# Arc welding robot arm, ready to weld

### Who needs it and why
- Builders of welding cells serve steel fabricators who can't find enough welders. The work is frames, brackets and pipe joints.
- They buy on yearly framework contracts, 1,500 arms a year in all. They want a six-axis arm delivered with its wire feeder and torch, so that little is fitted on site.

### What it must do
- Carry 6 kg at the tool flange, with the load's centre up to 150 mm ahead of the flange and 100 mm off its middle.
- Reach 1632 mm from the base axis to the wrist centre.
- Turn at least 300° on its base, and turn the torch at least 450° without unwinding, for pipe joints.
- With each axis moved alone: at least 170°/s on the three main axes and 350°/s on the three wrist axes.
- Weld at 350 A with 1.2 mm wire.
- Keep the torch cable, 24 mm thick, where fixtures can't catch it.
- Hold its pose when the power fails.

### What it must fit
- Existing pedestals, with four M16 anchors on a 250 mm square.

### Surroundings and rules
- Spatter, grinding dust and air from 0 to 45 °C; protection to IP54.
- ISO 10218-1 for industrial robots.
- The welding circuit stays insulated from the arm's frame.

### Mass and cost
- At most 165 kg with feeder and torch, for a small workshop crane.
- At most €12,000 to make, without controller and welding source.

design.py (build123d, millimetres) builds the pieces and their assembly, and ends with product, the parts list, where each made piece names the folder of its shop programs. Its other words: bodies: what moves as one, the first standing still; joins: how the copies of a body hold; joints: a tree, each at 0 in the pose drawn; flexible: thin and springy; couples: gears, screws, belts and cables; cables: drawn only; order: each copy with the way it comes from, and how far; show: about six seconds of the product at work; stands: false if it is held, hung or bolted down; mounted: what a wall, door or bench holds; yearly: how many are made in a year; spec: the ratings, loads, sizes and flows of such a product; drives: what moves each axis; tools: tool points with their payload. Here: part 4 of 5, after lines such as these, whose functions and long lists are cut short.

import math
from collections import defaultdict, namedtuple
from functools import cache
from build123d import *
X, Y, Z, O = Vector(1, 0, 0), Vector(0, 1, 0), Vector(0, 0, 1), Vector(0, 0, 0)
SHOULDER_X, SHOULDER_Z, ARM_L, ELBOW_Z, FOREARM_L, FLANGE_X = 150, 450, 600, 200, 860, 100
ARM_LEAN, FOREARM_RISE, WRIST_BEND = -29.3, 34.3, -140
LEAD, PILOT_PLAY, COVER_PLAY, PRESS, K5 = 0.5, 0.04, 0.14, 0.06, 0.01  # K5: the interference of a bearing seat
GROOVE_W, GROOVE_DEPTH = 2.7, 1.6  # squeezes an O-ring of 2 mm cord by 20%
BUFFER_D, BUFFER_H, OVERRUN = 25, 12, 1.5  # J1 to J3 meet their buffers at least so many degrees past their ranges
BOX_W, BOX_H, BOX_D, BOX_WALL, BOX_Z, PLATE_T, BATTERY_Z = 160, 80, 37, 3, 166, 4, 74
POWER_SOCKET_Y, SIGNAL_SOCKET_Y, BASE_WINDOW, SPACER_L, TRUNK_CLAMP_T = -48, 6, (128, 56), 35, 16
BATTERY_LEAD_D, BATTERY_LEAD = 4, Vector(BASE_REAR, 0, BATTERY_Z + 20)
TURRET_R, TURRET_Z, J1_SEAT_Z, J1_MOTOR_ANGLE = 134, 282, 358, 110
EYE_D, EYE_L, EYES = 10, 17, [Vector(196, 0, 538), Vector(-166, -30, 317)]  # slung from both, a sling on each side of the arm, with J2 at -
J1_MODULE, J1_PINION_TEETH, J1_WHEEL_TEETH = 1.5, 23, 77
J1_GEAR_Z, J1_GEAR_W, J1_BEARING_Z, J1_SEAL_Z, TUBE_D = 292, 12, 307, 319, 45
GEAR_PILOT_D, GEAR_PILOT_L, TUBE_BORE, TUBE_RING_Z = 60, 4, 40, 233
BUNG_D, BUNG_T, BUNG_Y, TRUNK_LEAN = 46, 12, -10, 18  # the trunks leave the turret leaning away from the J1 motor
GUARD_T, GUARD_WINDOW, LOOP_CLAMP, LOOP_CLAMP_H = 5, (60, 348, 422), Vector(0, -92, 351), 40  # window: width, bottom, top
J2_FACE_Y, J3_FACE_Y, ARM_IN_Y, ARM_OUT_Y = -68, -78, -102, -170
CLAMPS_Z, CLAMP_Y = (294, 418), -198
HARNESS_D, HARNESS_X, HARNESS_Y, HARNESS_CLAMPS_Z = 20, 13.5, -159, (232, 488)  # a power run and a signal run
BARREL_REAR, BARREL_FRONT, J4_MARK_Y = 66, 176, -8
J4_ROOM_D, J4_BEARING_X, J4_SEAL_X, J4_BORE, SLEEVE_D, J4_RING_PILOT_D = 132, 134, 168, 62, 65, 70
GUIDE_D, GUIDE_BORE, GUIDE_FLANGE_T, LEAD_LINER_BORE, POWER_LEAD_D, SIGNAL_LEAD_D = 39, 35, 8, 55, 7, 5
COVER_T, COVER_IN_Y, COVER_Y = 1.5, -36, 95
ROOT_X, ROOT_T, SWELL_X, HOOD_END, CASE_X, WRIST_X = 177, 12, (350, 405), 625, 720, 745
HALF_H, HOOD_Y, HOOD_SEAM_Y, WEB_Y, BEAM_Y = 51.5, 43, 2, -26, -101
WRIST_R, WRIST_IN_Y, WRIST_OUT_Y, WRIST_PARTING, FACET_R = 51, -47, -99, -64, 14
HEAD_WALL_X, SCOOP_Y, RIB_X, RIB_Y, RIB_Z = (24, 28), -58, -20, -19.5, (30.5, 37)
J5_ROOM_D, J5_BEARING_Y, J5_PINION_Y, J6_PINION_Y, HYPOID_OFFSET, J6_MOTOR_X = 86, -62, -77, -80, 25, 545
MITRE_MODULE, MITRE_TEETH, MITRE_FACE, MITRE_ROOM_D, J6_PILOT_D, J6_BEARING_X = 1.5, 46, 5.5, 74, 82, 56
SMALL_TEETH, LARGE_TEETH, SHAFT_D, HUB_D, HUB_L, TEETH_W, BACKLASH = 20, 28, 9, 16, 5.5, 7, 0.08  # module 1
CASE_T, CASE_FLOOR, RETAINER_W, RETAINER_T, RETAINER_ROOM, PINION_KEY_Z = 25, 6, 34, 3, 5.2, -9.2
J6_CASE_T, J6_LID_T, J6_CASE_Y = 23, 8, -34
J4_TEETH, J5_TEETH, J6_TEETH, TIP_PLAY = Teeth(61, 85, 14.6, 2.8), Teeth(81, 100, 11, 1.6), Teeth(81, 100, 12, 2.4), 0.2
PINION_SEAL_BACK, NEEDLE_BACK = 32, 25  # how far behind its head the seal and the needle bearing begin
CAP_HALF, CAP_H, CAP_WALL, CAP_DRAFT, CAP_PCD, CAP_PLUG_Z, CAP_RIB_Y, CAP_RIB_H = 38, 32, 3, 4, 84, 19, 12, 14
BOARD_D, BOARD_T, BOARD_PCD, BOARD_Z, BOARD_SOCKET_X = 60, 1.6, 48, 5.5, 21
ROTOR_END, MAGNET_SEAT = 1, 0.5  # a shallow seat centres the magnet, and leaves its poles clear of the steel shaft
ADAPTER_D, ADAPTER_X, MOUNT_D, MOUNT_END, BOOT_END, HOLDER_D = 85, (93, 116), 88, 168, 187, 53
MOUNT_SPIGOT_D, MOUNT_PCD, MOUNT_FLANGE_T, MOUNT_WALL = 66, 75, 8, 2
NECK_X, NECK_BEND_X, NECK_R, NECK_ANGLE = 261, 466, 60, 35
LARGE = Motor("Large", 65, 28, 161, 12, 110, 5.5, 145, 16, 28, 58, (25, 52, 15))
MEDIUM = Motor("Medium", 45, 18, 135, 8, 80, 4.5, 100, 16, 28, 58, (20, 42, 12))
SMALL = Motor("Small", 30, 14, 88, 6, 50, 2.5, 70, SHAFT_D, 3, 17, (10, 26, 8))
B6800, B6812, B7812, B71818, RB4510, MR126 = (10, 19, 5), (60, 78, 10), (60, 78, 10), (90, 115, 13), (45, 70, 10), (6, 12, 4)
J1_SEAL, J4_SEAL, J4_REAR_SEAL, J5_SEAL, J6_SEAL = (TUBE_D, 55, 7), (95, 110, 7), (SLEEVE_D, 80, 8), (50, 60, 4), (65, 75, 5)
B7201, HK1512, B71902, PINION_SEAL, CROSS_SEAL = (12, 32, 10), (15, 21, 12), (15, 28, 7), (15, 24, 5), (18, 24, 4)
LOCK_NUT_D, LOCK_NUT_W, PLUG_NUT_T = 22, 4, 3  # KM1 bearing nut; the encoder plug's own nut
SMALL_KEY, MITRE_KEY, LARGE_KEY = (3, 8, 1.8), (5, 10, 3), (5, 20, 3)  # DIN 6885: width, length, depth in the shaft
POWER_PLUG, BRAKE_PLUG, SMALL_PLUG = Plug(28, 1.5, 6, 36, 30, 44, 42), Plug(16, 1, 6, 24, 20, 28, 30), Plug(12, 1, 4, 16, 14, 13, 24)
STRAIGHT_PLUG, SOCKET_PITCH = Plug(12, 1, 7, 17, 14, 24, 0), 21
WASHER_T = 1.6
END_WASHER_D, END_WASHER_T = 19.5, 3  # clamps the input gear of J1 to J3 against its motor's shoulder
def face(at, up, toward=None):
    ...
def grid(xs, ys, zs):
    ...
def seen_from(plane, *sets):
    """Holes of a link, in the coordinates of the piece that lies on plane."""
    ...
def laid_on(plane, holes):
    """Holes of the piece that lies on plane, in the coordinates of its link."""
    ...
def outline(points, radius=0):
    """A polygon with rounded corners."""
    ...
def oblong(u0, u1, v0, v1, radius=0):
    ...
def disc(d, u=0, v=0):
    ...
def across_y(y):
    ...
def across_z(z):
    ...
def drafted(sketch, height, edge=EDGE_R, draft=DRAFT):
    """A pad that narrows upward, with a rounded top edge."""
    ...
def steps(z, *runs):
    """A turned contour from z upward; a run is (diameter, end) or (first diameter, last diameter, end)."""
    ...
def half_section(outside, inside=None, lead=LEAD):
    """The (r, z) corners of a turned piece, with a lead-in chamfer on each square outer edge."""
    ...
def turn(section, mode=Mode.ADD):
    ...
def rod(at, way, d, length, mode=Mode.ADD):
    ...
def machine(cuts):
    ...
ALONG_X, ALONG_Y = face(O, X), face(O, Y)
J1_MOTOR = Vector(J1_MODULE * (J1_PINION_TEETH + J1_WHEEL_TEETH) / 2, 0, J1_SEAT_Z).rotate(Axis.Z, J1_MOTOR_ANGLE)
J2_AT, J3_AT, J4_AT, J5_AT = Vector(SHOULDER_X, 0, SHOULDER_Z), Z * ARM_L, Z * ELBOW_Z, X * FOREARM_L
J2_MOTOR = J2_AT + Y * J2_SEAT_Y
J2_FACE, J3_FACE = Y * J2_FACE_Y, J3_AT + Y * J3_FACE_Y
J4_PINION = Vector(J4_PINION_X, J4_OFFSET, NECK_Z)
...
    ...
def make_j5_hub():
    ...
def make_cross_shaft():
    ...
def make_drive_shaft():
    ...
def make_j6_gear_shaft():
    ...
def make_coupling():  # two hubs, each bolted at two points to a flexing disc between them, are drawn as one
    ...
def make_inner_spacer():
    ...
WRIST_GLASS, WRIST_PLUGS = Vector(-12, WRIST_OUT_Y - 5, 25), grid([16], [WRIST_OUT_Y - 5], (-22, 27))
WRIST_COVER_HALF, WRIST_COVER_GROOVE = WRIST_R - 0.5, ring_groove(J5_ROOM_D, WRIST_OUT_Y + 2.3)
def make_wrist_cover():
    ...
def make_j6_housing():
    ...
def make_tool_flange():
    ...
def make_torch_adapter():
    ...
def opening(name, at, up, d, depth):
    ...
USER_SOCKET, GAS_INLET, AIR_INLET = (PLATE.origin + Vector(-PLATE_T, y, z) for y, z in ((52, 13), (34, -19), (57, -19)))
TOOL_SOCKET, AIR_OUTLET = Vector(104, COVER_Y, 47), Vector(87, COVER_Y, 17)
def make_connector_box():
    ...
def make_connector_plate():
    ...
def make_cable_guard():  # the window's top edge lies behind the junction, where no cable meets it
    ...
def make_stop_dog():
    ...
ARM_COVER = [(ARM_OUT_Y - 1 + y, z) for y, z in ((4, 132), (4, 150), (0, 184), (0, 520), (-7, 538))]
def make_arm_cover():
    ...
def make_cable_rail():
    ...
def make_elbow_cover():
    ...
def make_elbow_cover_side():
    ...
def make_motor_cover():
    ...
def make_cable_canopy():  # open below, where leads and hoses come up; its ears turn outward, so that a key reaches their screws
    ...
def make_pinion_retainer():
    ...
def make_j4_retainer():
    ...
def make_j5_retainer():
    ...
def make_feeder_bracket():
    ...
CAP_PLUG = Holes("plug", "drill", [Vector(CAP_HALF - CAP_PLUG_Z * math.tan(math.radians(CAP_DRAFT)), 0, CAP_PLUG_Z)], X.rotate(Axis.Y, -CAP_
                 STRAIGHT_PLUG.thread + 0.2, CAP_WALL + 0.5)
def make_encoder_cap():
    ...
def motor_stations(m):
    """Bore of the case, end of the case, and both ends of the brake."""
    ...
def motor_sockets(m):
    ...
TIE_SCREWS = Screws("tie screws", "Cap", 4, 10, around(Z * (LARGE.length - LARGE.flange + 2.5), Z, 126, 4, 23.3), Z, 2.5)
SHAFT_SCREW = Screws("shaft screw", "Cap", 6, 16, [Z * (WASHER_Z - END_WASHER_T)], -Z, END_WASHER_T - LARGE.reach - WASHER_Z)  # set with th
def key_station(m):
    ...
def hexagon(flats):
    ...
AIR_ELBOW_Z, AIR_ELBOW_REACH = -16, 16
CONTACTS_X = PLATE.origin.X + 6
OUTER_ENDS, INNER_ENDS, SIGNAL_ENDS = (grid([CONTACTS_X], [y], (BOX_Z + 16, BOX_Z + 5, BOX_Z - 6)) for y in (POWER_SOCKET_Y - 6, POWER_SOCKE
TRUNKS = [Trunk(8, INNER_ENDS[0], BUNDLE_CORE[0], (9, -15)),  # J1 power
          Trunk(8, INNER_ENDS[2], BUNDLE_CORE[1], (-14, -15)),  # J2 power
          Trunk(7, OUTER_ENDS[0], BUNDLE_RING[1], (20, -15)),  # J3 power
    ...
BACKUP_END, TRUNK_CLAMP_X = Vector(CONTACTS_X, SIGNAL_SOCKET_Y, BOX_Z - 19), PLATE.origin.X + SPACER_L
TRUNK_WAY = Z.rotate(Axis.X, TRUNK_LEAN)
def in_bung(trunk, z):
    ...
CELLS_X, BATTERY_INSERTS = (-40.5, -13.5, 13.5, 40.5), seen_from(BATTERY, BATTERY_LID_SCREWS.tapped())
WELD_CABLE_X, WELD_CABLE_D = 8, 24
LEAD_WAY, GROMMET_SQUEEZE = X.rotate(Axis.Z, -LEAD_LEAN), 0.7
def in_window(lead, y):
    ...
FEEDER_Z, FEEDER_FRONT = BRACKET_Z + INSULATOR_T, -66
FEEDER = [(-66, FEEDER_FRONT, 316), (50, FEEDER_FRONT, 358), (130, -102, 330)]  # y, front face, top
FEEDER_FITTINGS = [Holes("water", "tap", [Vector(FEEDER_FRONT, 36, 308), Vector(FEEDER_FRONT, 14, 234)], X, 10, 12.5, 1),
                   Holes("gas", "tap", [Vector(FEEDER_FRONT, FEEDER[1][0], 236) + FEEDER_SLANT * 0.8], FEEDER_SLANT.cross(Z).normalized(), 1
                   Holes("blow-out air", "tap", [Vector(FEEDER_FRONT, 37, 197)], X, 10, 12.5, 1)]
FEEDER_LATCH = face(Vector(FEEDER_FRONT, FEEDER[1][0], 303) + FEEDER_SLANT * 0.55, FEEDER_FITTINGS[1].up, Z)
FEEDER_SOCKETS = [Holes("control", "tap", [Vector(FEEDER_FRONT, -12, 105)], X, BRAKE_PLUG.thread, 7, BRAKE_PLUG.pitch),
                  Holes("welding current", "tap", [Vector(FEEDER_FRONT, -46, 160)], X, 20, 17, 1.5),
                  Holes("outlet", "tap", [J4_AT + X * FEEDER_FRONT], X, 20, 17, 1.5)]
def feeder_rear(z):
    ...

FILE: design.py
def feeder_body(wall):
    sections = []
    for (y, front, top), way in zip(FEEDER, (1, 0, -1)):
        low, high = FEEDER_Z + 4 * wall, top - wall
        sections.append(across_y(y + way * wall) * outline([(front - wall, low), (front - wall, high), (feeder_rear(326) + wall, min(high, 326 - wall)), (feeder_rear(low) + wall, low)], 3))
    with BuildPart() as part:
        loft(sections, ruled=True)
    return part.part


def make_feeder_case():
    with BuildPart() as part:
        add(feeder_body(0))
        add(feeder_body(3), mode=Mode.SUBTRACT)
        for x, z in ((-116, 316), (-140, 315), (-122, 235), (-118, 92), (-226, 92)):
            rod(Vector(x, FEEDER[2][0], z), Y, 8, 1.5)
        for y, z in ((-48, 110), (30, 140), (-40, 280), (10, 280)):
            rod(Vector(FEEDER_FRONT, y, z), X, 9, 2.5)
        rod(J4_AT + X * (feeder_rear(ELBOW_Z) + 1), -X, 22, 20)
        add(FEEDER_LATCH.offset(-1) * drafted(oblong(-9, 9, -24, 24, 3), 5, 1))
        add(FEEDER_LATCH * drafted(oblong(-5, 5, -20, 10, 2), 10, 1))
        for holes in FEEDER_FITTINGS + FEEDER_SOCKETS:
            for spot in holes.spots:
                rod(spot - holes.up, -holes.up, holes.d + 8, holes.depth - 1)
        machine([*DRIVE_SCREWS.through(7), FEEDER_SCREWS.tapped(), *FEEDER_FITTINGS, *FEEDER_SOCKETS, opening("wire inlet", J4_AT + X * -290, -X, 4, 50)])
    return part.part


FEED_ROLLS = grid((-135, -175), [-6], (ELBOW_Z - 15.5, ELBOW_Z + 15.5))


def make_feeder_drive():  # gear plate, motor and gas valve
    with BuildPart() as part:
        extrude(across_y(-7) * oblong(-215, -95, FEEDER_Z + 12, 245, 3), 24)
        rod(Vector(-155, -7, 125), Y, 64, 110)
        extrude(across_y(-7) * oblong(-130, -100, 245, 285, 3), 24)
        for spot in FEED_ROLLS:
            rod(spot - Y, Y, 10, 13)
        machine([DRIVE_SCREWS.tapped()])
    return part.part


def make_feed_roll():
    return turned([(5, 0), (15, 0), (15, 5.4), (14.4, 6), (15, 6.6), (15, 12), (5, 12)])


def make_feeder_outlet():
    return turned(half_section(steps(-45, (10, -16), (20, 0), (28, 10), (18, 40))), [opening("wire", Z * 40, Z, 4, 85)])


def make_mount_flange():  # insulates the torch from the robot
    section = half_section(steps(FLANGE_X + 8.5, (MOUNT_SPIGOT_D - PILOT_PLAY, ADAPTER_X[1]), (MOUNT_D - 2 * MOUNT_WALL - 0.1, ADAPTER_X[1] + MOUNT_FLANGE_T)), 36)
    return turned(section, seen_from(ALONG_X, *MOUNT_SCREWS.through(), dowel_holes(MOUNT_DOWEL, -X)))


SLEEVE_HOLE = seen_from(ALONG_X, SLEEVE_SCREW.tapped())


def make_torch_mount():
    start, boss = ADAPTER_X[1] + MOUNT_FLANGE_T, SLEEVE_HOLE[0]
    with BuildPart() as part:
        turn(half_section(steps(start, (60, MOUNT_END), (HOLDER_D, BOOT_END)), steps(start, (36, 140), (6, BOOT_END))))
        for angle in (0, 120, 240):
            rod(boss.spots[0].rotate(Axis.Z, angle), -boss.up.rotate(Axis.Z, angle), 10, 14)
        rod(O, Z, MOUNT_D - 2 * MOUNT_WALL - PILOT_PLAY, BOOT_END, Mode.INTERSECT)
        machine(SLEEVE_HOLE)
    return part.part


def make_mount_sleeve():  # an insulator, as it runs from the live mount to the earthed adapter
    return turned(half_section(steps(ADAPTER_X[1], (MOUNT_D, MOUNT_END)), MOUNT_D - 2 * MOUNT_WALL), seen_from(ALONG_X, *SLEEVE_SCREW.through()))

def make_mount_boot():
    return turned(half_section(steps(MOUNT_END, (90, 178), (90, 80, 184), (80, HOLDER_D + 2, BOOT_END)), HOLDER_D))


def make_torch_holder():
    return turned(half_section(steps(BOOT_END, (HOLDER_D, 48, 213)), 6))


def make_neck_coupling():
    return turned(half_section(steps(213, (44, 40, 242), (45, 256), (45, 36, NECK_X)), steps(213, (6, NECK_X - 22), (16, NECK_X))))


NECK_END = face(Vector(0, NECK_R * (math.cos(math.radians(NECK_ANGLE)) - 1), NECK_BEND_X + NECK_R * math.sin(math.radians(NECK_ANGLE))), Z.rotate(Axis.X, NECK_ANGLE))


def make_torch_neck():
    with BuildPart() as part:
        turn(half_section(steps(NECK_X - 20, (16, NECK_X), (20, 385), (17, NECK_BEND_X)), 6, 0))
        revolve(across_z(NECK_BEND_X) * (disc(17) - disc(6)), Axis((0, -NECK_R, NECK_BEND_X), X), NECK_ANGLE)
        add(NECK_END * turned(half_section(steps(0, (17, 6), (14, 18)), 6, 0)))
    return part.part


def make_tip_holder():
    with BuildPart() as part:
        extrude(across_z(6) * hexagon(23), 14)
        turn(half_section(steps(20, (22, 25), (14, 34), (11, 44))))
        turn(half_section(steps(6, (14, 19), (4, 35), (6, 44)), lead=0), Mode.SUBTRACT)
        rod(Vector(-6, 0, 38), X, 2, 12, Mode.SUBTRACT)
    return part.part


def make_nozzle_insulator():
    return turned(half_section(steps(25, (22, 28), (18, 37)), 14, 0.3))


def make_contact_tip():
    return turned(half_section(steps(38, (6, 44), (8, 60), (8, 5, 66)), 1.4, 0.3))


def make_gas_nozzle():
    return turned(half_section(steps(28, (22, 50), (22, 17, 68)), steps(28, (18, 50), (18, 14, 68)), 0))


# ---------------------------------------------------------------- places and order of assembly

BASE = TURRET = Rot(0, 0, 180)
ARM = TURRET * Pos(J2_AT) * Rot(0, ARM_LEAN, 0)
ELBOW = ARM * Pos(J3_AT) * Rot(0, -ARM_LEAN - FOREARM_RISE, 0)
FOREARM = ELBOW * Pos(J4_AT)
WRIST = FOREARM * Pos(J5_AT) * Rot(0, -WRIST_BEND, 0)
FRAME = {"base": BASE, "turret": TURRET, "J1 centre gear": TURRET, "J1 rotor": TURRET, "J2 rotor": TURRET, "lower arm": ARM,
         "elbow": ELBOW, "J3 rotor": ELBOW, "J4 rotor": ELBOW, "J4 pinion": ELBOW,
         "forearm": FOREARM, "J5 rotor": FOREARM, "J5 pinion": FOREARM, "J6 rotor": FOREARM, "J6 pinion": FOREARM,
         "wrist": WRIST, "cross shaft": WRIST, "flange": WRIST}
places, bodies, joins, screw_sizes = defaultdict(list), {body: [] for body in FRAME}, [], {}


def world(body, point):
    return list((FRAME[body] * Pos(point)).position)


def world_way(body, way):
    return list(((FRAME[body] * Pos(way)).position - FRAME[body].position).normalized())


def put(piece, body, *spots):
    """Places copies of a piece in the frame of a body, and gives their names."""
    first = len(places[piece]) + 1
    places[piece] += [FRAME[body] * (Location(s) if isinstance(s, Plane) else s) for s in spots or [Location()]]
    names = [f"{piece}-{k}" for k in range(first, len(places[piece]) + 1)]
    bodies[body] += names
    return names


def come(names, body, way, travel=60):
    return {"put": names, "from": world_way(body, way), "travel": travel}


def fit(piece, body, way, travel, *spots):
    return come(put(piece, body, *spots), body, way, travel)


def by_way_of(step, body, *moves):
    return {"put": step["put"], "path": [list(Vector(world_way(body, move)) * move.length) for move in moves]}


def first(piece, body, *spots):
    return {"put": put(piece, body, *spots)}


def joined(step, other, how="press"):
    joins.extend([name, other, how] for name in step["put"])
    return step


def group(name, body, way, travel, *inner):
    """A sub-assembly that is built on the bench, and its way in."""
    return [{"group": name, "steps": list(inner)}, come(["@" + name], body, way, travel)]


def screw(screws, body, on=Location()):
    name = f"{screws.kind} screw M{screws.d}x{screws.length}"
    screw_sizes[name] = (screws.kind, screws.d, screws.length)
    return fit(name, body, (on * Pos(screws.up)).position - on.position, screws.length + 2, *[on * Location(face(p, screws.up)) for p in screws.spots])


def bearing(size, shaft, shaft_body, housing, housing_body, spot, way, travel):
    """The inner ring is pressed on its shaft. The outer ring is pressed into housing or, without one, slides in and is clamped or sprung at its faces."""
    inner = put(f"Bearing {size} inner", shaft_body, FRAME[shaft_body].inverse() * FRAME[housing_body] * Location(spot))
    outer = put(f"Bearing {size} outer", housing_body, spot)
    joins.extend([[inner[0], shaft, "press"]] + [[outer[0], housing, "press"]] * bool(housing))
    return come(inner + outer, housing_body, way, travel)


def dowels(spots, way, body, tight_in, d=4, length=10):  # m6 pins, set with retaining compound, are drawn at their holes' size
    return joined(fit(f"Dowel {d}x{length}", body, way, length, *[face(p - way * length / 2, way) for p in spots]), tight_in)


def buffers(screws, body):
    heads, sleeves = screw(screws, body), fit("Buffer", body, screws.up, BUFFER_H + 2, *[face(p, screws.up) for p in screws.spots])
    joins.extend([sleeve, head, "press"] for sleeve, head in zip(sleeves["put"], heads["put"]))
    return [heads, sleeves]


def stopper(piece, body, up, *spots):
    return fit(piece, body, up, 10, *[face(p, up) for p in spots])


def key_in(body, shaft, key, d, z, angle=0):
    return fit(f"Key {key[0]}x{key[1]}", body, shaft.x_dir.rotate(Axis(O, shaft.z_dir), angle), 6, Location(shaft) * Rot(0, 0, angle) * Pos(d / 2 - key[2], 0, z))


def keyed_on(piece, body, hub):
    return [fit(piece, body, -hub.z_dir, 25, hub), screw(HUB_SCREW, body, Location(hub))]


plugs = {}


def plug_in(lead, piece, plug, body, at, up, outlet):
    plugs[lead] = (body, at + up * plug.height + outlet * plug.outlet, outlet if plug.outlet else up)
    return fit(piece, body, up, plug.stub + 1, face(at, up, outlet))


def motor(axis, m, body, seat, shaft, gear):
    """A motor with its gear and, under a cap, its encoder."""
    on, rotor, name = Location(seat), f"{axis} rotor", f"{m.name} motor"
    unit = [copy for part in ("case", "stator", "brake", "end plate") for copy in put(f"{name} {part}", body, seat)]
    unit += put(f"{name} bearing", body, on, on * Pos(0, 0, motor_stations(m)[3])) + put(f"{name} rotor", rotor, shaft)
    if m is SMALL:
        return [{"put": unit}, key_in(rotor, shaft, SMALL_KEY, m.shaft, key_station(m)), *keyed_on(gear, rotor, shaft.offset(-m.shoulder))]
    back, hole = on * Pos(0, 0, m.length), laid_on(seat.offset(m.length), CAP_PLUG)
    return [
        {"put": unit}, *([screw(TIE_SCREWS, body, on)] if m is LARGE else []), fit(f"O-ring {m.pilot}", body, -seat.z_dir, 70, seat.offset(-m.spigot / 2)),
        key_in(rotor, shaft, LARGE_KEY, m.shaft, key_station(m)), fit(gear, rotor, -seat.z_dir, 40, shaft),
        fit("End washer M6", rotor, -seat.z_dir, 15, shaft.offset(WASHER_Z - END_WASHER_T)), screw(SHAFT_SCREW, rotor, Location(shaft)),
        joined(fit("Encoder magnet", rotor, seat.z_dir, 10, shaft.offset(m.length + ROTOR_END - MAGNET_SEAT)), unit[-1], "glue"),
        fit("Encoder board", body, seat.z_dir, 15, back * Pos(0, 0, BOARD_Z)), screw(BOARD_SCREWS, body, back),
        *group(f"{axis} encoder cap", body, seat.z_dir, 20, first("Encoder cap", body, back),
               plug_in(f"{axis} encoder", "Encoder plug", STRAIGHT_PLUG, body, hole.spots[0], hole.up, seat.y_dir),
               fit("Plug nut", body, -hole.up, 8, face(hole.spots[0] - hole.up * CAP_WALL, -hole.up, seat.y_dir))),
        screw(CAP_SCREWS, body, back),
    ]


def motor_plugs(axis, m, body, seat, *outlets):
    kinds = ([("power", "Wrist power plug", SMALL_PLUG), ("encoder", "Wrist encoder plug", SMALL_PLUG)] if m is SMALL
             else [("power", "Power plug", POWER_PLUG), ("brake", "Brake plug", BRAKE_PLUG)])
    return [plug_in(f"{axis} {lead}", piece, plug, body, seat.from_local_coords(s.spots[0]), seat.from_local_coords(s.up) - seat.origin, outlet)
            for (lead, piece, plug), s, outlet in zip(kinds, motor_sockets(m), outlets)]


def hypoid_pinion(axis, body, housing, shaft, teeth, screws, gear):
    """A needle bearing in the oil bears the pinion's head. Behind the seal a nut draws up two angular bearings for the thrust; a gear or coupling sits on the tail."""
    own, pinion, back = f"{axis} pinion", f"{axis} hypoid pinion", -shaft.z_dir
    return [
        joined(fit("Needle bearing", body, back, teeth.start, shaft.offset(teeth.start - NEEDLE_BACK)), housing),
        joined(fit("Pinion seal", body, back, teeth.start, shaft.offset(teeth.start - PINION_SEAL_BACK)), housing),
        *group(f"{axis} pinion", body, back, 110, first(pinion, own, shaft),
               *[bearing("7201", pinion + "-1", own, None, body, shaft.offset(z), back, 40) for z in (B7201[2], 0)], fit("Lock nut", own, back, 16, face(shaft.origin, back))),
        fit("Pinion retainer", body, back, 20, face(shaft.origin, shaft.z_dir)), screw(screws, body),
        key_in(own, shaft, SMALL_KEY, SHAFT_D, PINION_KEY_Z), *keyed_on(gear, own, shaft.offset(-LOCK_NUT_W)),
    ]


def in_gland(gland):
    return face(gland.at, gland.up).offset(1 - GROOVE_DEPTH)


def panel_part(piece, nut, body, at, up, thickness):
    return [fit(piece, body, up, 20, face(at, up)), fit(nut, body, -up, 18, face(at - up * thickness, -up))]


J1_TOOTH = 360 / J1_WHEEL_TEETH
J1_SEAT, J2_SEAT, J3_SEAT = face(J1_MOTOR, Z, -X), face(J2_MOTOR, Y, -Z), face(O, Y, -X)
J4_SEAT, J5_SEAT, J6_SEAT = face(J4_MOTOR, -Z, X), face(J5_MOTOR, -X, -Y), face(J6_MOTOR, -X, -Y)  # the wrist motors' sockets face the bay's opening
J1_SHAFT = toward(J1_MOTOR, Z, O, (J1_MOTOR_ANGLE - J1_TOOTH / 2) % J1_TOOTH * J1_WHEEL_TEETH / J1_PINION_TEETH)
J4_SHAFT, J5_SHAFT = toward(J4_PINION, Z, J4_MOTOR, 90 + 180 / LARGE_TEETH), toward(J5_PINION, X, J5_MOTOR, 180 / SMALL_TEETH)
J6_LINE = toward(J6_PINION, X, J6_MOTOR, 90 + 180 / LARGE_TEETH)
DRIVE_SHAFT, J4_LINE, J5_LINE = J6_LINE.offset(-WRIST_X), face(J4_AT, X), face(J5_AT, Y)
AIR_ELBOW, EARTH_LUG = face(AIR_OUTLET, Y, X.rotate(Axis.Y, -25)), face(EARTH_SCREW.tapped().spots[0], -X, -Z)
COVER_EDGES = [face(Vector(0, *end), (Vector(0, *end) - Vector(0, *before)).normalized()) for end, before in (ARM_COVER[:2], ARM_COVER[:-3:-1])]
REAR_COUPLING = face(DRIVE_SHAFT.origin + X * REAR_COUPLING_X, -X, DRIVE_SHAFT.x_dir)
TORCH_END = Location(ALONG_X) * Location(NECK_END)

# Screws and nuts get threadlocker; gear cases, wrist head, encoder caps, motor cover and connector box get liquid gasket. Neither is drawn
# Ground shims set the hypoid and mitre meshes, the angular bearings' preload, and 0.05 of pinch under each retainer; they are left out
# Each reducer, the mitre room and the spur cases of J4 to J6 take grease by one plug, with the other one out.
# The two hypoid rooms are filled with oil by the upper plug, up to the sight glass, and drained by the lower one.
order = [
    first("Base", "base"), fit("Tube liner", "base", Z, 30), fit("Cable tube", "base", Z, 110), fit("O-ring 48", "base", Z, 105, across_z(TUBE_RING_Z)), *buffers(STOP_SCREW, "base"),
    fit("Screw O-ring", "base", Z, 5, Pos(J1_DRAIN - Z * 0.6)), stopper("Taper plug", "base", -Y, BASE_PLUG),
    *group("turret", "base", Z, 130,
           {"put": put("J1 reducer carrier", "base") + put("J1 reducer case", "turret")}, fit("O-ring 182", "turret", Z, 10, across_z(TURRET_Z + 2.5)),
           bearing("6812", "J1 reducer input-1", "J1 centre gear", "J1 reducer carrier-1", "base", across_z(TURRET_Z - 12), Z, 25),
           *group("centre gear", "J1 centre gear", Z, 30, first("J1 reducer input", "J1 centre gear"), fit("Centre gear", "J1 centre gear", Z, 10), screw(J1_GEAR_SCREWS, "J1 centre gear"),
                  bearing("6812", "Centre gear-1", "J1 centre gear", None, "turret", across_z(J1_BEARING_Z), Z, 15)),
           fit("J1 wave washer", "turret", Z, 15, across_z(J1_BEARING_Z + B6812[2])),
           *group("turret casting", "turret", Z, 95, first("Turret", "turret"), joined(fit("J1 seal", "turret", -Z, 50, face(Z * (J1_SEAL_Z + J1_SEAL[2]), -Z)), "Turret-1")),
           screw(J1_CASE_SCREWS, "turret")),
    screw(J1_CARRIER_SCREWS, "base"),
    fit("Stop dog", "turret", -X, 75), screw(DOG_SCREWS, "turret"),
    joined(fit("Trunk bung", "turret", Z, 20), "Turret-1"), fit("Cable guard", "turret", Z, 40), screw(GUARD_SCREWS, "turret"),
    fit("Harness junction", "turret", Y, 20, TURRET_JUNCTION), screw(JUNCTION_SCREWS, "turret", Location(TURRET_JUNCTION)),
    fit("Loop clamp", "turret", Z, 20), screw(LOOP_SCREWS, "turret"),
    stopper("Port plug", "turret", Z, J2_PLUG), stopper("Port plug", "turret", Y, TURRET_PLUG), *buffers(J2_BUFFERS, "turret"),
    fit("Lifting eye", "turret", Z, EYE_L + 2, *[Pos(p) * Rot(0, 0, angle) for p, angle in zip(EYES, (35, 0))]),
    *group("J1 motor", "turret", Z, 80, *motor("J1", LARGE, "turret", J1_SEAT, J1_SHAFT, "J1 pinion")), screw(J1_MOTOR_SCREWS, "turret"),

    fit("O-ring 110", "turret", -Y, 15, in_gland(J2_GLAND)),
    *group("lower arm", "turret", -Y, 30, first("Lower arm", "lower arm"),
           *group("J2 reducer", "lower arm", Y, 40,
                  {"put": put("J2 reducer case", "lower arm", face(J2_FACE, Y)) + put("J2 reducer carrier", "turret", face(J2_AT + J2_FACE, Y))},
                  fit("O-ring 130", "lower arm", -Y, 15, face(J2_FACE - Y * 4, Y))),
           screw(J2_CASE_SCREWS, "lower arm"),
           *group("J3 reducer", "lower arm", Y, 30,
                  {"put": put("J3 reducer case", "lower arm", face(J3_FACE, Y)) + put("J3 reducer carrier", "elbow", face(Y * J3_FACE_Y, Y))},
                  fit("O-ring 110", "lower arm", -Y, 10, face(J3_FACE - Y * 4, Y))),
           screw(J3_CASE_SCREWS, "lower arm"), stopper("Port plug", "lower arm", -Y, J2_OUTLET, J3_OUTLET)),
    screw(J2_CARRIER_SCREWS, "turret"),
    *group("J2 motor", "turret", Y, 135, *motor("J2", LARGE, "turret", J2_SEAT, J2_SEAT, "J2 reducer input"), *motor_plugs("J2", LARGE, "turret", J2_SEAT, -X, Y)),
    screw(J2_MOTOR_SCREWS, "turret"), *motor_plugs("J1", LARGE, "turret", J1_SEAT, -Z, -Y),

    *group("elbow", "elbow", Y, 30, first("Elbow housing", "elbow"), fit("O-ring 80", "elbow", -Y, 15, in_gland(J3_GLAND)),
           joined(fit("J4 seal", "elbow", X, 15, face(J4_AT + X * (J4_SEAL_X + J4_SEAL[2]), -X)), "Elbow housing-1"),
           joined(fit("J4 bearing cup", "elbow", -X, 130, J4_LINE), "Elbow housing-1", "glue"),
           *[bearing("71818", "J4 spindle-1", "forearm", None, "elbow", J4_LINE.offset(J4_BEARING_X + k * B71818[2]), -X, 130) for k in (1, 0)],
           fit("J4 retainer", "elbow", -X, 110, J4_LINE), screw(J4_RETAINER_SCREWS, "elbow"),
           *group("J4 spindle", "forearm", X, 120, first("J4 spindle", "forearm", ALONG_X), joined(fit("J4 sleeve", "forearm", -X, 25, ALONG_X), "J4 spindle-1"),
                  fit("Screw O-ring", "forearm", -X, 10, *[face(p + X, X) for p in ROOT_HOLES.spots])),
           *group("forearm", "forearm", X, 20, first("Forearm", "forearm"), dowels(ROOT_DOWELS, -X, "forearm", "Forearm-1"), dowels(J6_CASE_DOWELS, -Y, "forearm", "Forearm-1")),
           fit("J4 ring gear", "forearm", -X, 110, ALONG_X), screw(ROOT_SCREWS, "forearm"),
           *hypoid_pinion("J4", "elbow", "Elbow housing-1", J4_SHAFT, J4_TEETH, J4_PINION_SCREWS, "Large spur gear"),
           dowels(J4_DOWELS, -Z, "elbow", "Elbow housing-1"), fit("J4 gear case", "elbow", -Z, 30), screw(J4_CASE_SCREWS, "elbow"),
           stopper("Taper plug", "elbow", -Z, J4_CASE_PLUG - Z * 2),
           *group("J4 motor", "elbow", -Z, 30, *motor("J4", SMALL, "elbow", J4_SEAT, toward(J4_MOTOR, -Z, J4_PINION), "Small spur gear")),
           screw(J4_MOTOR_SCREWS, "elbow"),
           *group("J4 cover", "elbow", -X, 150, first("J4 cover", "elbow", J4_LINE),
                  joined(fit("J4 rear seal", "elbow", X, 12, J4_LINE.offset(BARREL_REAR)), "J4 cover-1"),
                  fit("O-ring 132", "elbow", X, 8, J4_LINE.offset(J4_RING_X))),
           screw(J4_COVER_SCREWS, "elbow"), fit("Lead liner", "elbow", -X, 150, J4_LINE), fit("Guide tube", "elbow", -X, 150, J4_LINE), screw(GUIDE_SCREWS, "elbow"),
           fit("Harness junction", "elbow", -Y, 20, ELBOW_JUNCTION), screw(JUNCTION_SCREWS, "elbow", Location(ELBOW_JUNCTION)),
           stopper("Sight glass", "elbow", Y, ELBOW_GLASS), stopper("Port plug", "elbow", Y, *ELBOW_PLUGS), stopper("Port plug", "elbow", -Z, J3_PLUG),
           stopper("Taper plug", "elbow", Z, J4_FILLER), *buffers(J3_BUFFERS, "elbow"), fit("Cable clip", "elbow", -Y, 30), screw(CLIP_SCREW, "elbow")),
    screw(J3_CARRIER_SCREWS, "elbow"),
    *group("J3 motor", "elbow", Y, 160, *motor("J3", MEDIUM, "elbow", J3_SEAT, J3_SEAT, "J3 reducer input")),
    *[by_way_of(screw(J3_MOTOR_SCREWS._replace(spots=[p]), "elbow"), "elbow", Y * 22, Vector(p.X, 0, p.Z) * 0.05, Y * 160) for p in J3_MOTOR_SCREWS.spots],
    *motor_plugs("J3", MEDIUM, "elbow", J3_SEAT, -Y, -Y), *motor_plugs("J4", SMALL, "elbow", J4_SEAT, -Y, Y),

    joined(fit("Grommet", "forearm", Y, 40), "Forearm-1"),  # the leads of J6 are laid back along the bay's upper wall before its drive goes in
    *group("J6 drive", "forearm", -Y, 75, *motor("J6", SMALL, "forearm", J6_SEAT, toward(J6_MOTOR, -X, J6_SHAFT), "Large spur gear"),
           fit("J6 gear case", "forearm", X, 25), screw(J6_MOTOR_SCREWS, "forearm"),
           *group("J6 gear shaft", "forearm", X, 25, first("J6 gear shaft", "J6 pinion", DRIVE_SHAFT), key_in("J6 pinion", DRIVE_SHAFT, *GEAR_KEYWAYS[0]),
                  *keyed_on("Large spur gear", "J6 pinion", DRIVE_SHAFT.offset(DRIVE_GEAR_X)),
                  bearing("MR126", "J6 gear shaft-1", "J6 pinion", "J6 gear case-1", "forearm", DRIVE_SHAFT.offset(GEAR_SHAFT_X), -X, 8),
                  bearing("6800", "J6 gear shaft-1", "J6 pinion", None, "forearm", DRIVE_SHAFT.offset(J6_LID_X), X, 25)),  # sealed on both sides
           fit("J6 wave washer", "forearm", X, 20, DRIVE_SHAFT.offset(J6_LID_X + B6800[2])),
           dowels(J6_LID_DOWELS, X, "forearm", "J6 gear case-1"), fit("J6 case lid", "forearm", X, 25), screw(J6_LID_SCREWS, "forearm"),
           key_in("J6 pinion", DRIVE_SHAFT, *GEAR_KEYWAYS[1]), *keyed_on("Coupling", "J6 pinion", REAR_COUPLING),
           stopper("Taper plug", "forearm", -Y, *J6_CASE_PLUGS)),
    screw(J6_CASE_SCREWS, "forearm"), screw(BLANKING_SCREWS, "forearm"),
    dowels(CASE_DOWELS, X, "forearm", "Forearm-1"),
    *group("wrist", "forearm", X, 145, first("Wrist housing", "forearm"),
           joined(fit("J5 seal", "forearm", Y, 30, face(J5_AT + Y * WRIST_IN_Y, -Y)), "Wrist housing-1"),
           bearing("RB4510", "J5 hub-1", "wrist", None, "forearm", J5_LINE.offset(J5_BEARING_Y), -Y, 50),
           fit("J5 retainer", "forearm", -Y, 40, J5_LINE), screw(J5_RETAINER_SCREWS, "forearm"),
           *group("J5 hub", "wrist", Y, 45, first("J5 hub", "wrist", ALONG_Y), joined(fit("Cross seal", "wrist", Y, 25, face(Y * (SPACER_Y[1] - 2), -Y)), "J5 hub-1"),
                  fit("Inner spacer", "cross shaft", Y, 25, ALONG_Y), dowels(HEAD_DOWELS, Y, "wrist", "J5 hub-1"),
                  *[bearing("71902", "Cross shaft-1", "cross shaft", "J5 hub-1", "wrist", ALONG_Y.offset(y), way, 15) for y, way in zip(CROSS_BEARINGS_Y, (-Y, Y))],
                  *group("cross shaft", "wrist", Y, 60, first("Cross shaft", "cross shaft", ALONG_Y), *[key_in("cross shaft", ALONG_Y, *keyway) for keyway in MITRE_KEYWAYS],
                         fit("Cross mitre gear", "cross shaft", -Y, 70, face(O, -Y))),
                  key_in("cross shaft", ALONG_Y, *RING_KEYWAY)),
           fit("J5 ring gear", "wrist", -Y, 40, ALONG_Y), screw(J5_RING_SCREWS, "wrist"),
           *hypoid_pinion("J5", "forearm", "Wrist housing-1", J5_SHAFT, J5_TEETH, J5_PINION_SCREWS, "Small spur gear"),
           *hypoid_pinion("J6", "forearm", "Wrist housing-1", J6_LINE, J6_TEETH, J6_PINION_SCREWS, "Coupling"),
           fit("J6 ring gear", "cross shaft", -Y, 40, ALONG_Y), fit("Washer M5", "cross shaft", -Y, 10, ALONG_Y.offset(J6_RING_Y - WASHER_T)), screw(CROSS_SCREW, "cross shaft"),
           *group("wrist cover", "forearm", -Y, 10, first("Wrist cover", "forearm", J5_LINE), fit("O-ring 86", "forearm", Y, 8, J5_LINE.offset(WRIST_COVER_GROOVE.z))),
           screw(WRIST_COVER_SCREWS, "forearm"),
           stopper("Sight glass", "forearm", -Y, J5_AT + WRIST_GLASS), stopper("Port plug", "forearm", -Y, *[J5_AT + p for p in WRIST_PLUGS]),
           *group("drive shaft", "forearm", -X, 20, first("Drive shaft", "J6 pinion", DRIVE_SHAFT),  # its rear end is led into its coupling in view, through the open bay
                  *[key_in("J6 pinion", DRIVE_SHAFT, *keyway) for keyway in DRIVE_KEYWAYS]),
           screw(KEY_SCREW, "J6 pinion", Location(J6_LINE.offset(-LOCK_NUT_W))),
           dowels(WRIST_DOWELS, -X, "forearm", "Wrist housing-1"), fit("Wrist gear case", "forearm", -X, 165), stopper("Taper plug", "forearm", -Y, *WRIST_CASE_PLUGS),
           *group("J5 motor", "forearm", -X, 155, *motor("J5", SMALL, "forearm", J5_SEAT, toward(J5_MOTOR, -X, J5_PINION), "Small spur gear")),
           screw(J5_MOTOR_SCREWS, "forearm")),
    screw(WRIST_SCREWS, "forearm"),
    *[by_way_of(screw(CORNER_SCREWS._replace(spots=[p]), "forearm"), "forearm", X * (CORNER_SCREWS.length + 1), Z * p.Z) for p in CORNER_SCREWS.spots],
    screw(KEY_SCREW, "J6 pinion", Location(REAR_COUPLING)),
    *motor_plugs("J6", SMALL, "forearm", J6_SEAT, -X, -X), *motor_plugs("J5", SMALL, "forearm", J5_SEAT, *[-X.rotate(Axis.Y, a) for a in (-30, -15)]),

    *group("wrist head", "wrist", Y, 25, first("Wrist head", "wrist"), joined(fit("Wrist liner", "wrist", -X, 150, ALONG_X), "Wrist head-1"),
           joined(fit("Snap ring", "wrist", X, 75, ALONG_X.offset(HEAD_WALL_X[1])), "Wrist liner-1", "snap"), fit("Liner O-ring", "wrist", X, 20, ALONG_X.offset(LINER_GROOVES[1].z)),
           *group("flange", "wrist", X, 75, first("J6 housing", "wrist", ALONG_X), joined(fit("J6 seal", "wrist", X, 10, face(X * 87, -X)), "J6 housing-1"),
                  *[bearing("7812", "Tool flange-1", "flange", None, "wrist", ALONG_X.offset(J6_BEARING_X + k * B7812[2]), -X, 25) for k in (1, 0)],
                  fit("Tool flange", "flange", X, 55, ALONG_X), dowels(FLANGE_GEAR_DOWELS, -X, "flange", "Tool flange-1", 3, 8),
                  fit("Flange mitre gear", "flange", -X, 25, FLANGE_GEAR), screw(FLANGE_GEAR_SCREWS, "flange")),
           screw(J6_SCREWS, "wrist"), *[stopper("Taper plug", "wrist", up, at) for at, up in MITRE_PORTS]),
    screw(HEAD_SCREWS, "wrist"),

    fit("Motor cover", "forearm", -Y, 10), screw(BAY_SCREWS, "forearm"), fit("Hood", "forearm", Y, 50), screw(HOOD_SCREWS, "forearm"),
    *group("arm cover", "lower arm", -Y, 45, first("Arm cover", "lower arm"), fit("Harness clamp", "lower arm", Y, 10, *[across_z(z) for z in HARNESS_CLAMPS_Z]),
           screw(HARNESS_SCREWS, "lower arm"), *[joined(fit("Edge strip", "lower arm", edge.z_dir, 12, edge), "Arm cover-1", "clamp") for edge in COVER_EDGES]),
    screw(ARM_COVER_SCREWS, "lower arm"), fit("Cable rail", "lower arm", -Y, 10), screw(RAIL_SCREWS, "lower arm"),
    fit("Cable clamp", "lower arm", -Y, 40, *[across_z(z) for z in CLAMPS_Z]), screw(CLAMP_SCREWS, "lower arm"),
    *group("elbow cover", "elbow", X, 125, first("Elbow cover", "elbow"), joined(fit("Elbow cover side", "elbow", Y, 10), "Elbow cover-1", "weld"),
           *panel_part("Tool socket", "Nut M20", "elbow", TOOL_SOCKET, Y, COVER_T), *panel_part("Air fitting", "Nut M10", "elbow", AIR_OUTLET, Y, COVER_T),
           fit("Air elbow", "elbow", -Y, 8, AIR_ELBOW)),
    screw(WRAP_SCREWS, "elbow"),
    fit("Earth lug", "base", -X, 10, EARTH_LUG), screw(EARTH_SCREW, "base"), fit("Connector box", "base", -X, 30, face(PLATE.origin, -X)),
    *group("connector plate", "base", -X, 60, first("Connector plate", "base"),
           *[fit(name, "base", -X, 15, face(PLATE.origin + Vector(-PLATE_T, y, 0), -X)) for name, (y, _) in SOCKETS.items()], screw(SOCKET_SCREWS, "base"),
           *panel_part("Tool socket", "Nut M20", "base", USER_SOCKET, -X, PLATE_T),
           *[step for at in (GAS_INLET, AIR_INLET) for step in panel_part("Air fitting", "Nut M10", "base", at, -X, PLATE_T)],
           fit("Clamp spacer", "base", X, 20, *[face(p + X * PLATE_T, X) for p in TRUNK_SCREWS.spots]), fit("Trunk clamp", "base", X, 20), screw(TRUNK_SCREWS, "base")),
    screw(PLATE_SCREWS, "base"),
    fit("Battery box", "base", -X, 30, BATTERY), screw(BATTERY_SCREWS, "base"),
    fit("Cell", "base", -X, 30, *[Location(BATTERY) * Pos(x, 25, 16.55) * Rot(90, 0, 0) for x in CELLS_X]), fit("Battery lid", "base", -X, 10, BATTERY), screw(BATTERY_LID_SCREWS, "base"),

    fit("Feeder bracket", "elbow", -X, 20), screw(BRACKET_SCREWS, "elbow"), screw(TIE_POINTS, "elbow"),
    *group("feeder", "elbow", Z, 20,
           {"put": put("Feeder case", "elbow") + put("Feeder drive", "elbow") + put("Feed roll", "elbow", *[face(p, Y) for p in FEED_ROLLS])
                   + put("Feeder outlet", "elbow", J4_LINE.offset(FEEDER_FRONT))}, screw(DRIVE_SCREWS, "elbow"),
           *[fit("Hose coupling", "elbow", h.up, 15, *[face(p, h.up) for p in h.spots]) for h in FEEDER_FITTINGS],
           plug_in("feeder", "Feeder plug", BRAKE_PLUG, "elbow", FEEDER_SOCKETS[0].spots[0], X, -Y),
           fit("Welding plug", "elbow", X, 20, face(FEEDER_SOCKETS[1].spots[0], X)),
           fit("Insulating plate", "elbow", -Z, 10), fit("Washer M6", "elbow", -Z, 10, *[face(p, Z) for p in FEEDER_SCREWS.spots]), screw(FEEDER_SCREWS, "elbow")),
    screw(INSULATOR_SCREWS, "elbow"),
    dowels([p - X for p in TOOL_DOWEL], X, "flange", "Tool flange-1"), fit("Torch adapter", "flange", X, 15, ALONG_X), screw(TOOL_SCREWS, "flange"),
    dowels(MOUNT_DOWEL, X, "flange", "Torch adapter-1"),
    come([copy for piece in ("Mount flange", "Torch mount", "Torch holder", "Neck coupling") for copy in put(piece, "flange", ALONG_X)], "flange", X, 15),
    screw(MOUNT_SCREWS, "flange") | {"travel": 150}, fit("Mount sleeve", "flange", X, 150, ALONG_X), screw(SLEEVE_SCREW, "flange"),
    joined(fit("Mount boot", "flange", X, 100, ALONG_X), "Torch mount-1"),
    fit("Torch neck", "flange", X, 25, ALONG_X),
    *[fit(piece, "flange", Plane(TORCH_END).z_dir, 45, TORCH_END) for piece in ("Tip holder", "Nozzle insulator", "Contact tip", "Gas nozzle")],
    by_way_of(fit("Cable canopy", "elbow", Z, 160), "elbow", -X * 6, Z * 160), by_way_of(screw(CANOPY_SCREWS, "elbow"), "elbow", -X * 12, Z * 220),  # its ears pass behind the heads of the J4 cover's screws
]


# ---------------------------------------------------------------- cables

def via(body, *points):
    return [[body, world(body, Vector(p))] for p in points]


def heading(body, point, way):
    return [[body, world(body, Vector(point)), world_way(body, Vector(way))]]


def stations(line, step):
    count = round(line.length / step)
    return [k / count for k in range(count + 1)]


def along(body, line, step=8):
    """The points between the two ends of a line."""
    return via(body, *line.positions(stations(line, step)[1:-1]))


def bend(body, start, out, poles, end, into):
    """On from start, where the lead heads along out, in a smooth curve that is drawn toward the poles."""
    reach = (end - start).length / (len(poles) + 3)
    return along(body, Bezier(start, start + out * reach, *poles, end - into * reach, end)) + heading(body, end, into)


def from_plug(lead):
    return heading(*plugs[lead])


def cable(d, finish, *runs):
    return {"d": d, "finish": finish, "through": [point for run in runs for point in run]}


RUBBER, SLEEVE, EARTH = "black rubber", "#8a8582 plastic", "#6fae2c plastic"
JUNCTION_LOW, JUNCTION_HIGH, JUNCTION_REAR, JUNCTION_FRONT = 417, 447, ELBOW_JUNCTION.origin.X - 42, ELBOW_JUNCTION.origin.X + 42
WATER_HIGH, WATER_LOW = (p + X * 16 for p in FEEDER_FITTINGS[0].spots)
GAS = FEEDER_FITTINGS[1]
TORCH_RUN = (heading("elbow", J4_AT + X * 185, X) + heading("forearm", (420, 4, 0), X) + via("forearm", (620, 2, 27), (680, 0, 58), (745, 0, 76), (795, 0, 66))
             + via("wrist", (-16, 0, -22)) + heading("wrist", (60, 0, 0), X) + heading("wrist", (140, 0, 0), X))  # the water hoses share the torch cable's jacket and its line


def encoder_lead(m, body, seat):
    """From the plug in the cap down to the board's socket."""
    def at(x, z):
        return seat.from_local_coords((x, 0, m.length + z))

    return cable(2, RUBBER, heading(body, at(CAP_HALF - 8.3, CAP_PLUG_Z), -seat.x_dir), heading(body, at(BOARD_SOCKET_X, BOARD_Z + BOARD_T + 1), -seat.z_dir))


def wrist_lead(lead, start, bow, to_plug, turn_back=(), back_y=0):
    """From the elbow's junction through the J4 spindle, and beside the torch cable to the grommet; from the guide tube's slots to there it twists freely.

    A wave gives it slack to wind round the torch cable. In the bay it lies still; a lead of J6 turns back over its gear case and motor.
    """
    (d, p), (_, plug, outlet) = WRIST_LEADS[lead], plugs[lead]
    root, mouth, at, way = p + X * 193, in_window(lead, WEB_Y), in_window(lead, WEB_Y - WEB_T), LEAD_WAY
    crest = mouth + (Y - Y.rotate(Axis.Z, -LEAD_LEAN)) * LEAD_BEND * d
    wave = Spline(root, *[(x, y, math.copysign(z, p.Z)) for x, (y, z) in zip(WAVE_X, WAVES[d])], crest, tangents=(X, X), tangent_scalars=(1, 1))
    bay = heading("forearm", at, way)
    if turn_back:
        front, rear = grid(BACK_RUN_X, [back_y], [BACK_RUN_Z])
        bay += bend("forearm", at, way, turn_back, front, -X) + heading("forearm", rear, -X)
        at, way = rear, -X
    return cable(d, RUBBER, heading("elbow", (JUNCTION_REAR, *start), -X), via("elbow", bow), heading("elbow", J4_AT + p + X * GUIDE_X, X),
                 heading("elbow", J4_AT + p + X * (J4_COVER_X + 6), X), heading("forearm", root, X), along("forearm", wave, 20), heading("forearm", crest, X),
                 along("forearm", TangentArc(crest, mouth, tangent=X)), heading("forearm", mouth, LEAD_WAY), bay, bend("forearm", at, way, to_plug, plug, -outlet))


WAVE_X, WAVES = (270, 360, 450), {POWER_LEAD_D: ((-37, 5), (-13, 26), (-20, 9)), SIGNAL_LEAD_D: ((-33, 15), (-3, 35), (-18, 19))}
BACK_RUN_X, BACK_RUN_Z = (J6_LID_X + J6_LID_T, 430), 37.5

# The bundle's middle line, from the clamp once round the base to the foot of the J1 tube; between clamp and bung the trunks twist with J1
SLACK_LOOP = Spline((TRUNK_CLAMP_X + TRUNK_CLAMP_T, OUTER_ENDS[0].Y, BOX_Z), (-36, -65, 174), (37, -63, 160), (64, -63, 139), (96, 18, 32), (39, 100, 22), (-53, 90, 22),
                    (-84, 31, 38), (-60, -20, 78), (-15, -23, 126), (0, 0, LINER_LOW), tangents=(X, Z), tangent_scalars=(1, 1))
FAN_L = 150  # over so much of the loop the trunks gather from their holes in the clamp


def trunk_run(trunk):
    """From the connector plate through its clamp, round the slack loop in a slow lay about its middle line, and up through J1 and the bung to the turret's junction."""
    side, sections, loop = Z, {}, []
    for u in stations(SLACK_LOOP, 10):
        way = SLACK_LOOP % u
        side = (side - way * side.dot(way)).normalized()
        sections[u] = face(SLACK_LOOP @ u, way, side)
    held = Vector(TRUNK_CLAMP_X + TRUNK_CLAMP_T, trunk.start.Y, trunk.start.Z)
    spread, lay = sections[0].to_local_coords(held) - trunk.place, side.get_signed_angle(X, Z)
    for u, section in list(sections.items())[1:-1]:
        fanned, laid = math.cos(math.pi / 2 * min(u * SLACK_LOOP.length / FAN_L, 1)) ** 2, math.sin(math.pi / 2 * u) ** 2
        loop.append(section.from_local_coords((trunk.place + spread * fanned).rotate(Axis.Z, lay * laid)))
    return cable(trunk.d, RUBBER, heading("base", trunk.start, X), heading("base", held, X), via("base", *loop), heading("base", trunk.place + Z * LINER_LOW, Z), heading("turret", trunk.place + Z * 310, Z),
                 *[heading("turret", in_bung(trunk, z), TRUNK_WAY) for z in (BUNG.Z - BUNG_T, BUNG.Z)], heading("turret", (*trunk.end, JUNCTION_LOW), Vector(*trunk.end, JUNCTION_LOW) - in_bung(trunk, BUNG.Z + BUNG_T)))


def harness(side, end_x):
    """From the turret's junction, with a loop outside J2 and one outside J3, to the elbow's, in the sector that the lower arm never sweeps.

    Each loop is long enough to bend on 3.5 diameters or more through its joint's whole range.
    """
    x = side * HARNESS_X
    return cable(HARNESS_D, SLEEVE, heading("turret", (x, -29.5, JUNCTION_LOW), -Z.rotate(Axis.X, -10)), *[heading("turret", LOOP_CLAMP + Vector(x, y), -Y) for y in (6, -10)],
                 via("turret", (x - 10, -210, 308), (28 + x, -286 + x / 2, 316), (86 + x, -304, 377 - x / 2)), via("lower arm", (x - 35, -258, 15)),
                 heading("lower arm", (x, HARNESS_Y + 5, 135), Z), heading("lower arm", (x, HARNESS_Y, 205), Z), heading("lower arm", (x, HARNESS_Y, 520), Z),
                 via("lower arm", (x - 48, -192, 620)), via("elbow", (x - 37, -258, 81), (31 + x, -300, 104 - x), (104 + x, -270, 111 - x), (134 + x, -192, 113 - x / 2)),
                 heading("elbow", (end_x, -72, ELBOW_JUNCTION.origin.Z), Y))


# Rails, all fused in the controller's cabinet, whose two-channel stop circuit cuts the amplifiers and drops the brakes:
#   J1, J2 power  240 V three-phase, 10 A, peak 40 A; six of the power socket's seven 40 A contacts; an 8 mm trunk each, 3 x 2.5 mm2
#   J3 to J6      240 V three-phase, peak 20 A (J3) and 8 A; twelve of its 25 contacts for 16 A; a 7 mm trunk, 4 x 1.5 mm2, and an 8 mm one, 9 x 0.75 mm2
#   brakes        six brake outputs, 90 V DC, 0.4 A each; twelve more of those contacts; a 7 mm trunk, 4 x 0.5 and 8 x 0.34 mm2
#   encoders      5 V 0.3 A each and an RS-485 pair; 24 contacts of the signal socket; three shielded 6.5 mm trunks, with 6 V backup from four C cells, fused on each board
#   feeder, tool  42 V 4 A feed motor, 24 V gas valve, collision switch and tool socket; round socket, 7 mm trunk
#   welding       350 A from the welding source, by the thick cable on the arm's rail, the insulated feeder and the insulated torch; back through the work
#   earth         from the seventh 40 A contact to its own screw in the base, and by the 4 mm trunk, 2.5 mm2, and a core of each power lead to each motor's case
# Gas and air go from their two inlets by the same junctions to the feeder's valve and to the outlet on the elbow cover.
# The cooling water's two hoses lie in the thick cable's jacket as far as the feeder
# Trunks and wrist leads are continuous-flex robot cable (fine strands, thin-wall ETFE, PUR jacket), rated for a moving bend of 7.5 d,
# a fixed one of 3 d and torsion of 360 degrees a metre each way; the two hoses among the trunks are of soft polyurethane, to the same ratings.
# The loom is bought whole and tested, with its leads moulded into two junctions, the bung and the forearm's grommet; the trunks' crimp contacts go down through J1,
# out by the base's window, through the clamp, and click into the sockets while the plate is off.
# The turret's junction serves J1 and J2; the elbow's serves J3 to J6, each with its own power and encoder plug, the feeder and the tool socket.
cables = [
    *map(trunk_run, TRUNKS),
    cable(3, EARTH, heading("base", (CONTACTS_X, POWER_SOCKET_Y - 4, BOX_Z - 19), X), heading("base", EARTH_LUG.from_local_coords((14, 0, 2.8)), Z)),
    cable(BATTERY_LEAD_D, RUBBER, heading("base", BATTERY_LEAD - X * 3, X), heading("base", BATTERY_LEAD + X * 20, X), via("base", (-72, 3, 118)),
          heading("base", (TRUNK_CLAMP_X + TRUNK_CLAMP_T, BACKUP_END.Y, BACKUP_END.Z), -X), heading("base", BACKUP_END, -X)),

    cable(9, RUBBER, from_plug("J1 power"), via("turret", (-124, 42, 408), (-88, -8, 420)), heading("turret", (-42, -24, 432), X)),
    cable(6, RUBBER, from_plug("J1 brake"), via("turret", (-108, 4, 393), (-80, -24, 410)), heading("turret", (-42, -32, 422), X)),
    cable(7, RUBBER, from_plug("J1 encoder"), via("turret", (-135, 70, 528), (-166, 68, 475), (-146, 44, 430), (-92, 2, 436)), heading("turret", (-42, -17, 441), X)),
    cable(9, RUBBER, from_plug("J2 power"), via("turret", (68, 118, 348), (54, 60, 385), (53, 15, 450), (42, -8, 484)), heading("turret", (4, -26, JUNCTION_HIGH), -Z)),
    cable(6, RUBBER, from_plug("J2 brake"), via("turret", (122, 102, 350), (78, 84, 358), (60, 40, 388), (60, 0, 440), (48, -24, 470)),
          heading("turret", (22, -32, JUNCTION_HIGH), -Z)),
    cable(7, RUBBER, from_plug("J2 encoder"), via("turret", (122, 190, 358), (75, 145, 362), (54, 80, 396), (50, 26, 462), (28, -6, 494)),
          heading("turret", (-12, -20, JUNCTION_HIGH), -Z)),

    encoder_lead(LARGE, "turret", J1_SEAT), encoder_lead(LARGE, "turret", J2_SEAT), encoder_lead(MEDIUM, "elbow", J3_SEAT),

    harness(-1, 100), harness(1, 121),
    cable(WELD_CABLE_D, RUBBER, heading("base", (40, -330, WELD_CABLE_D / 2), X), via("base", (135, -300, 110)), via("turret", (150, -270, 340)), via("lower arm", (30, -240, 70)),
          heading("lower arm", (WELD_CABLE_X, CLAMP_Y, CLAMPS_Z[0] - 14), Z), heading("lower arm", (WELD_CABLE_X, CLAMP_Y, CLAMPS_Z[1] + 14), Z),
          via("lower arm", (-60, -200, 500), (-140, -200, 530), (-180, -212, 610)), via("elbow", (-110, -238, 130), (-10, -248, 170), (90, -238, 160)),
          heading("elbow", CLIP_AT + Vector(84, -78, 0), Y), heading("elbow", CLIP_AT + X * 8, -X), heading("elbow", CLIP_AT - X * 10, -X),
          heading("elbow", FEEDER_SOCKETS[1].spots[0] + X * 12, -X)),

    cable(8, RUBBER, from_plug("J3 power"), via("elbow", (-92, 0, 2), (-60, -42, 58), (0, -46, 90)), heading("elbow", (JUNCTION_REAR, -48.5, 94), X)),
    cable(5, RUBBER, from_plug("J3 brake"), via("elbow", (-74, -32, 22), (-40, -52, 72), (5, -57, 90)), heading("elbow", (JUNCTION_REAR, -57, 93), X)),
    cable(6, RUBBER, from_plug("J3 encoder"), via("elbow", (-122, 120, 0), (-116, 10, 2), (-70, -38, 50), (-30, -44, 92)), heading("elbow", (JUNCTION_REAR, -47.5, 103), X)),
    cable(POWER_LEAD_D, RUBBER, from_plug("J4 power"), via("elbow", (105, -25, -24), (122, -52, 8), (168, -52, 70)), heading("elbow", (JUNCTION_FRONT, -50, 113), -X)),
    cable(SIGNAL_LEAD_D, RUBBER, from_plug("J4 encoder"), heading("elbow", (105, 89.5, -16), Z), via("elbow", (108, 88, 12), (116, 86, 26), (128, 74, 40), (130, 46, 52)), heading("elbow", (137, 20, 55), -Y),
          heading("elbow", (137, -36, 55), -Y), via("elbow", (172, -62, 84)), heading("elbow", (JUNCTION_FRONT, -64, 112), -X)),
    cable(5, RUBBER, heading("elbow", TOOL_SOCKET + Vector(10, -14, 0), X), via("elbow", (132, 60, 52)), heading("elbow", (144, 10, 57), -Y), heading("elbow", (144, -36, 57), -Y),
          via("elbow", (162, -54, 80)), heading("elbow", (JUNCTION_FRONT, -52, 98), -X)),
    cable(6, RUBBER, heading("elbow", AIR_ELBOW.from_local_coords((AIR_ELBOW_REACH, 0, AIR_ELBOW_Z)), AIR_ELBOW.x_dir), heading("elbow", (128, 44, 40), -Y),
          heading("elbow", (128, -36, 42), -Y), via("elbow", (165, -68, 68)), heading("elbow", (JUNCTION_FRONT, -66, 96), -X)),
    wrist_lead("J6 encoder", (-59, 116), (-10, -30, 178), [(398, -37, 30), (389, -62, 10), (395, -85, -6)], [(602, -49, 6), (603, -41, 37)], -38),
    wrist_lead("J6 power", (-66, 113), (-1, -36, 170), [(392, -44, 39), (387, -60, 10), (394, -86, 9)], [(608, -53, -3), (609, -49, 34)], -46),
    wrist_lead("J5 power", (-52.5, 112), (3, -27, 154), [(596, -50, -15), (586, -65, -11), (582, -61, -10), (579, -83, -5)]),
    wrist_lead("J5 encoder", (-46.5, 116), (13, -22, 150), [(596, -52, -24), (578, -62, -16), (571, -60, -4), (576, -87, -6)]),
    cable(7, RUBBER, from_plug("feeder"), via("elbow", (-8, -60, 106)), heading("elbow", (JUNCTION_REAR, -67, 103), X)),
    cable(9, RUBBER, heading("elbow", GAS.spots[0] + GAS.up * 16, GAS.up), via("elbow", (-28, 118, 208), (8, 85, 150), (-5, 20, 132), (-5, -35, 116)),
          heading("elbow", (JUNCTION_REAR, -57, 103), X)),

    cable(24, RUBBER, heading("elbow", J4_AT + X * (FEEDER_FRONT + 40), X), TORCH_RUN),
    cable(5, "#e8e4e0 plastic", heading("elbow", WATER_HIGH, X), via("elbow", (-22, 30, 288), (-28, 0, 245), (0, -8, 218)), heading("elbow", (GUIDE_X, -7.5, 212.5), X), TORCH_RUN),
    cable(6, "#b3202a plastic", heading("elbow", WATER_LOW, X), via("elbow", (-30, 30, 210), (-22, 32, 170), (6, 20, 172)), heading("elbow", (GUIDE_X, 9, 189), X), TORCH_RUN),
    cable(9, "#1f4f9a plastic", heading("elbow", J4_AT + X * (feeder_rear(ELBOW_Z) - 19), -X), via("elbow", (-322, 0, 210), (-382, 0, 268), (-405, 0, 373), (-373, 0, 495))),
]


# ---------------------------------------------------------------- assembly and product

def copies(piece, shape):
    return [place * shape for place in places[piece]]


if __name__ == "__main__":
    assembly = Compound(children=[
        *copies("Base", make_base()),  # Base
        *copies("Turret", make_turret()),  # Turret
        *copies("Lower arm", make_lower_arm()),  # Lower arm
        *copies("Elbow housing", make_elbow_housing()),  # Elbow housing
        *copies("Forearm", make_forearm()),  # Forearm
        *copies("Hood", make_hood()),  # Hood
        *copies("Wrist housing", make_wrist_housing()),  # Wrist housing
        *copies("Wrist head", make_wrist_head()),  # Wrist head
        *copies("J4 gear case", make_j4_gear_case()),  # J4 gear case
        *copies("Wrist gear case", make_wrist_gear_case()),  # Wrist gear case
        *copies("J4 cover", make_j4_cover()),  # J4 cover
        *copies("Wrist cover", make_wrist_cover()),  # Wrist cover
        *copies("J6 gear case", make_j6_gear_case()),  # J6 gear case
        *copies("J6 case lid", make_j6_case_lid()),  # J6 case lid
        *copies("Torch adapter", make_torch_adapter()),  # Torch adapter
        *copies("Centre gear", make_centre_gear()),  # Centre gear
        *copies("J1 pinion", make_j1_pinion()),  # J1 pinion
        *copies("Small spur gear", make_small_spur_gear()),  # Small spur gear
        *copies("Large spur gear", make_large_spur_gear()),  # Large spur gear
        *copies("Cable tube", make_cable_tube()),  # Cable tube
        *copies("J4 sleeve", make_j4_sleeve()),  # J4 sleeve
        *copies("J4 bearing cup", make_j4_bearing_cup()),  # J4 bearing cup
        *copies("Drive shaft", make_drive_shaft()),  # Drive shaft
        *copies("Coupling", make_coupling()),  # Coupling
        *copies("Inner spacer", make_inner_spacer()),  # Inner spacer
        *copies("J6 gear shaft", make_j6_gear_shaft()),  # J6 gear shaft
        *copies("J4 spindle", make_j4_spindle()),  # J4 spindle
        *copies("Cross shaft", make_cross_shaft()),  # Cross shaft
        *copies("J5 hub", make_j5_hub()),  # J5 hub
        *copies("J6 housing", make_j6_housing()),  # J6 housing
        *copies("Tool flange", make_tool_flange()),  # Tool flange
        *copies("Connector box", make_connector_box()),  # Connector box
        *copies("Connector plate", make_connector_plate()),  # Connector plate
        *copies("Pinion retainer", make_pinion_retainer()),  # Pinion retainer
        *copies("J4 retainer", make_j4_retainer()),  # J4 retainer
        *copies("J5 retainer", make_j5_retainer()),  # J5 retainer
        *copies("Feeder bracket", make_feeder_bracket()),  # Feeder bracket
        *copies("Cable rail", make_cable_rail()),  # Cable rail
        *copies("Cable guard", make_cable_guard()),  # Cable guard
        *copies("Stop dog", make_stop_dog()),  # Stop dog
        *copies("Arm cover", make_arm_cover()),  # Arm cover
        *copies("Elbow cover", make_elbow_cover()),  # Elbow cover
        *copies("Elbow cover side", make_elbow_cover_side()),  # Elbow cover side
        *copies("Motor cover", make_motor_cover()),  # Motor cover
        *copies("Cable canopy", make_cable_canopy()),  # Cable canopy
        *copies("Guide tube", make_guide_tube()),  # Guide tube
        *copies("Tube liner", make_tube_liner()),  # Tube liner
        *copies("Lead liner", make_lead_liner()),  # Lead liner
        *copies("Wrist liner", make_wrist_liner()),  # Wrist liner
        *copies("Insulating plate", make_insulating_plate()),  # Insulating plate
        *copies("Encoder cap", make_encoder_cap()),  # Encoder cap
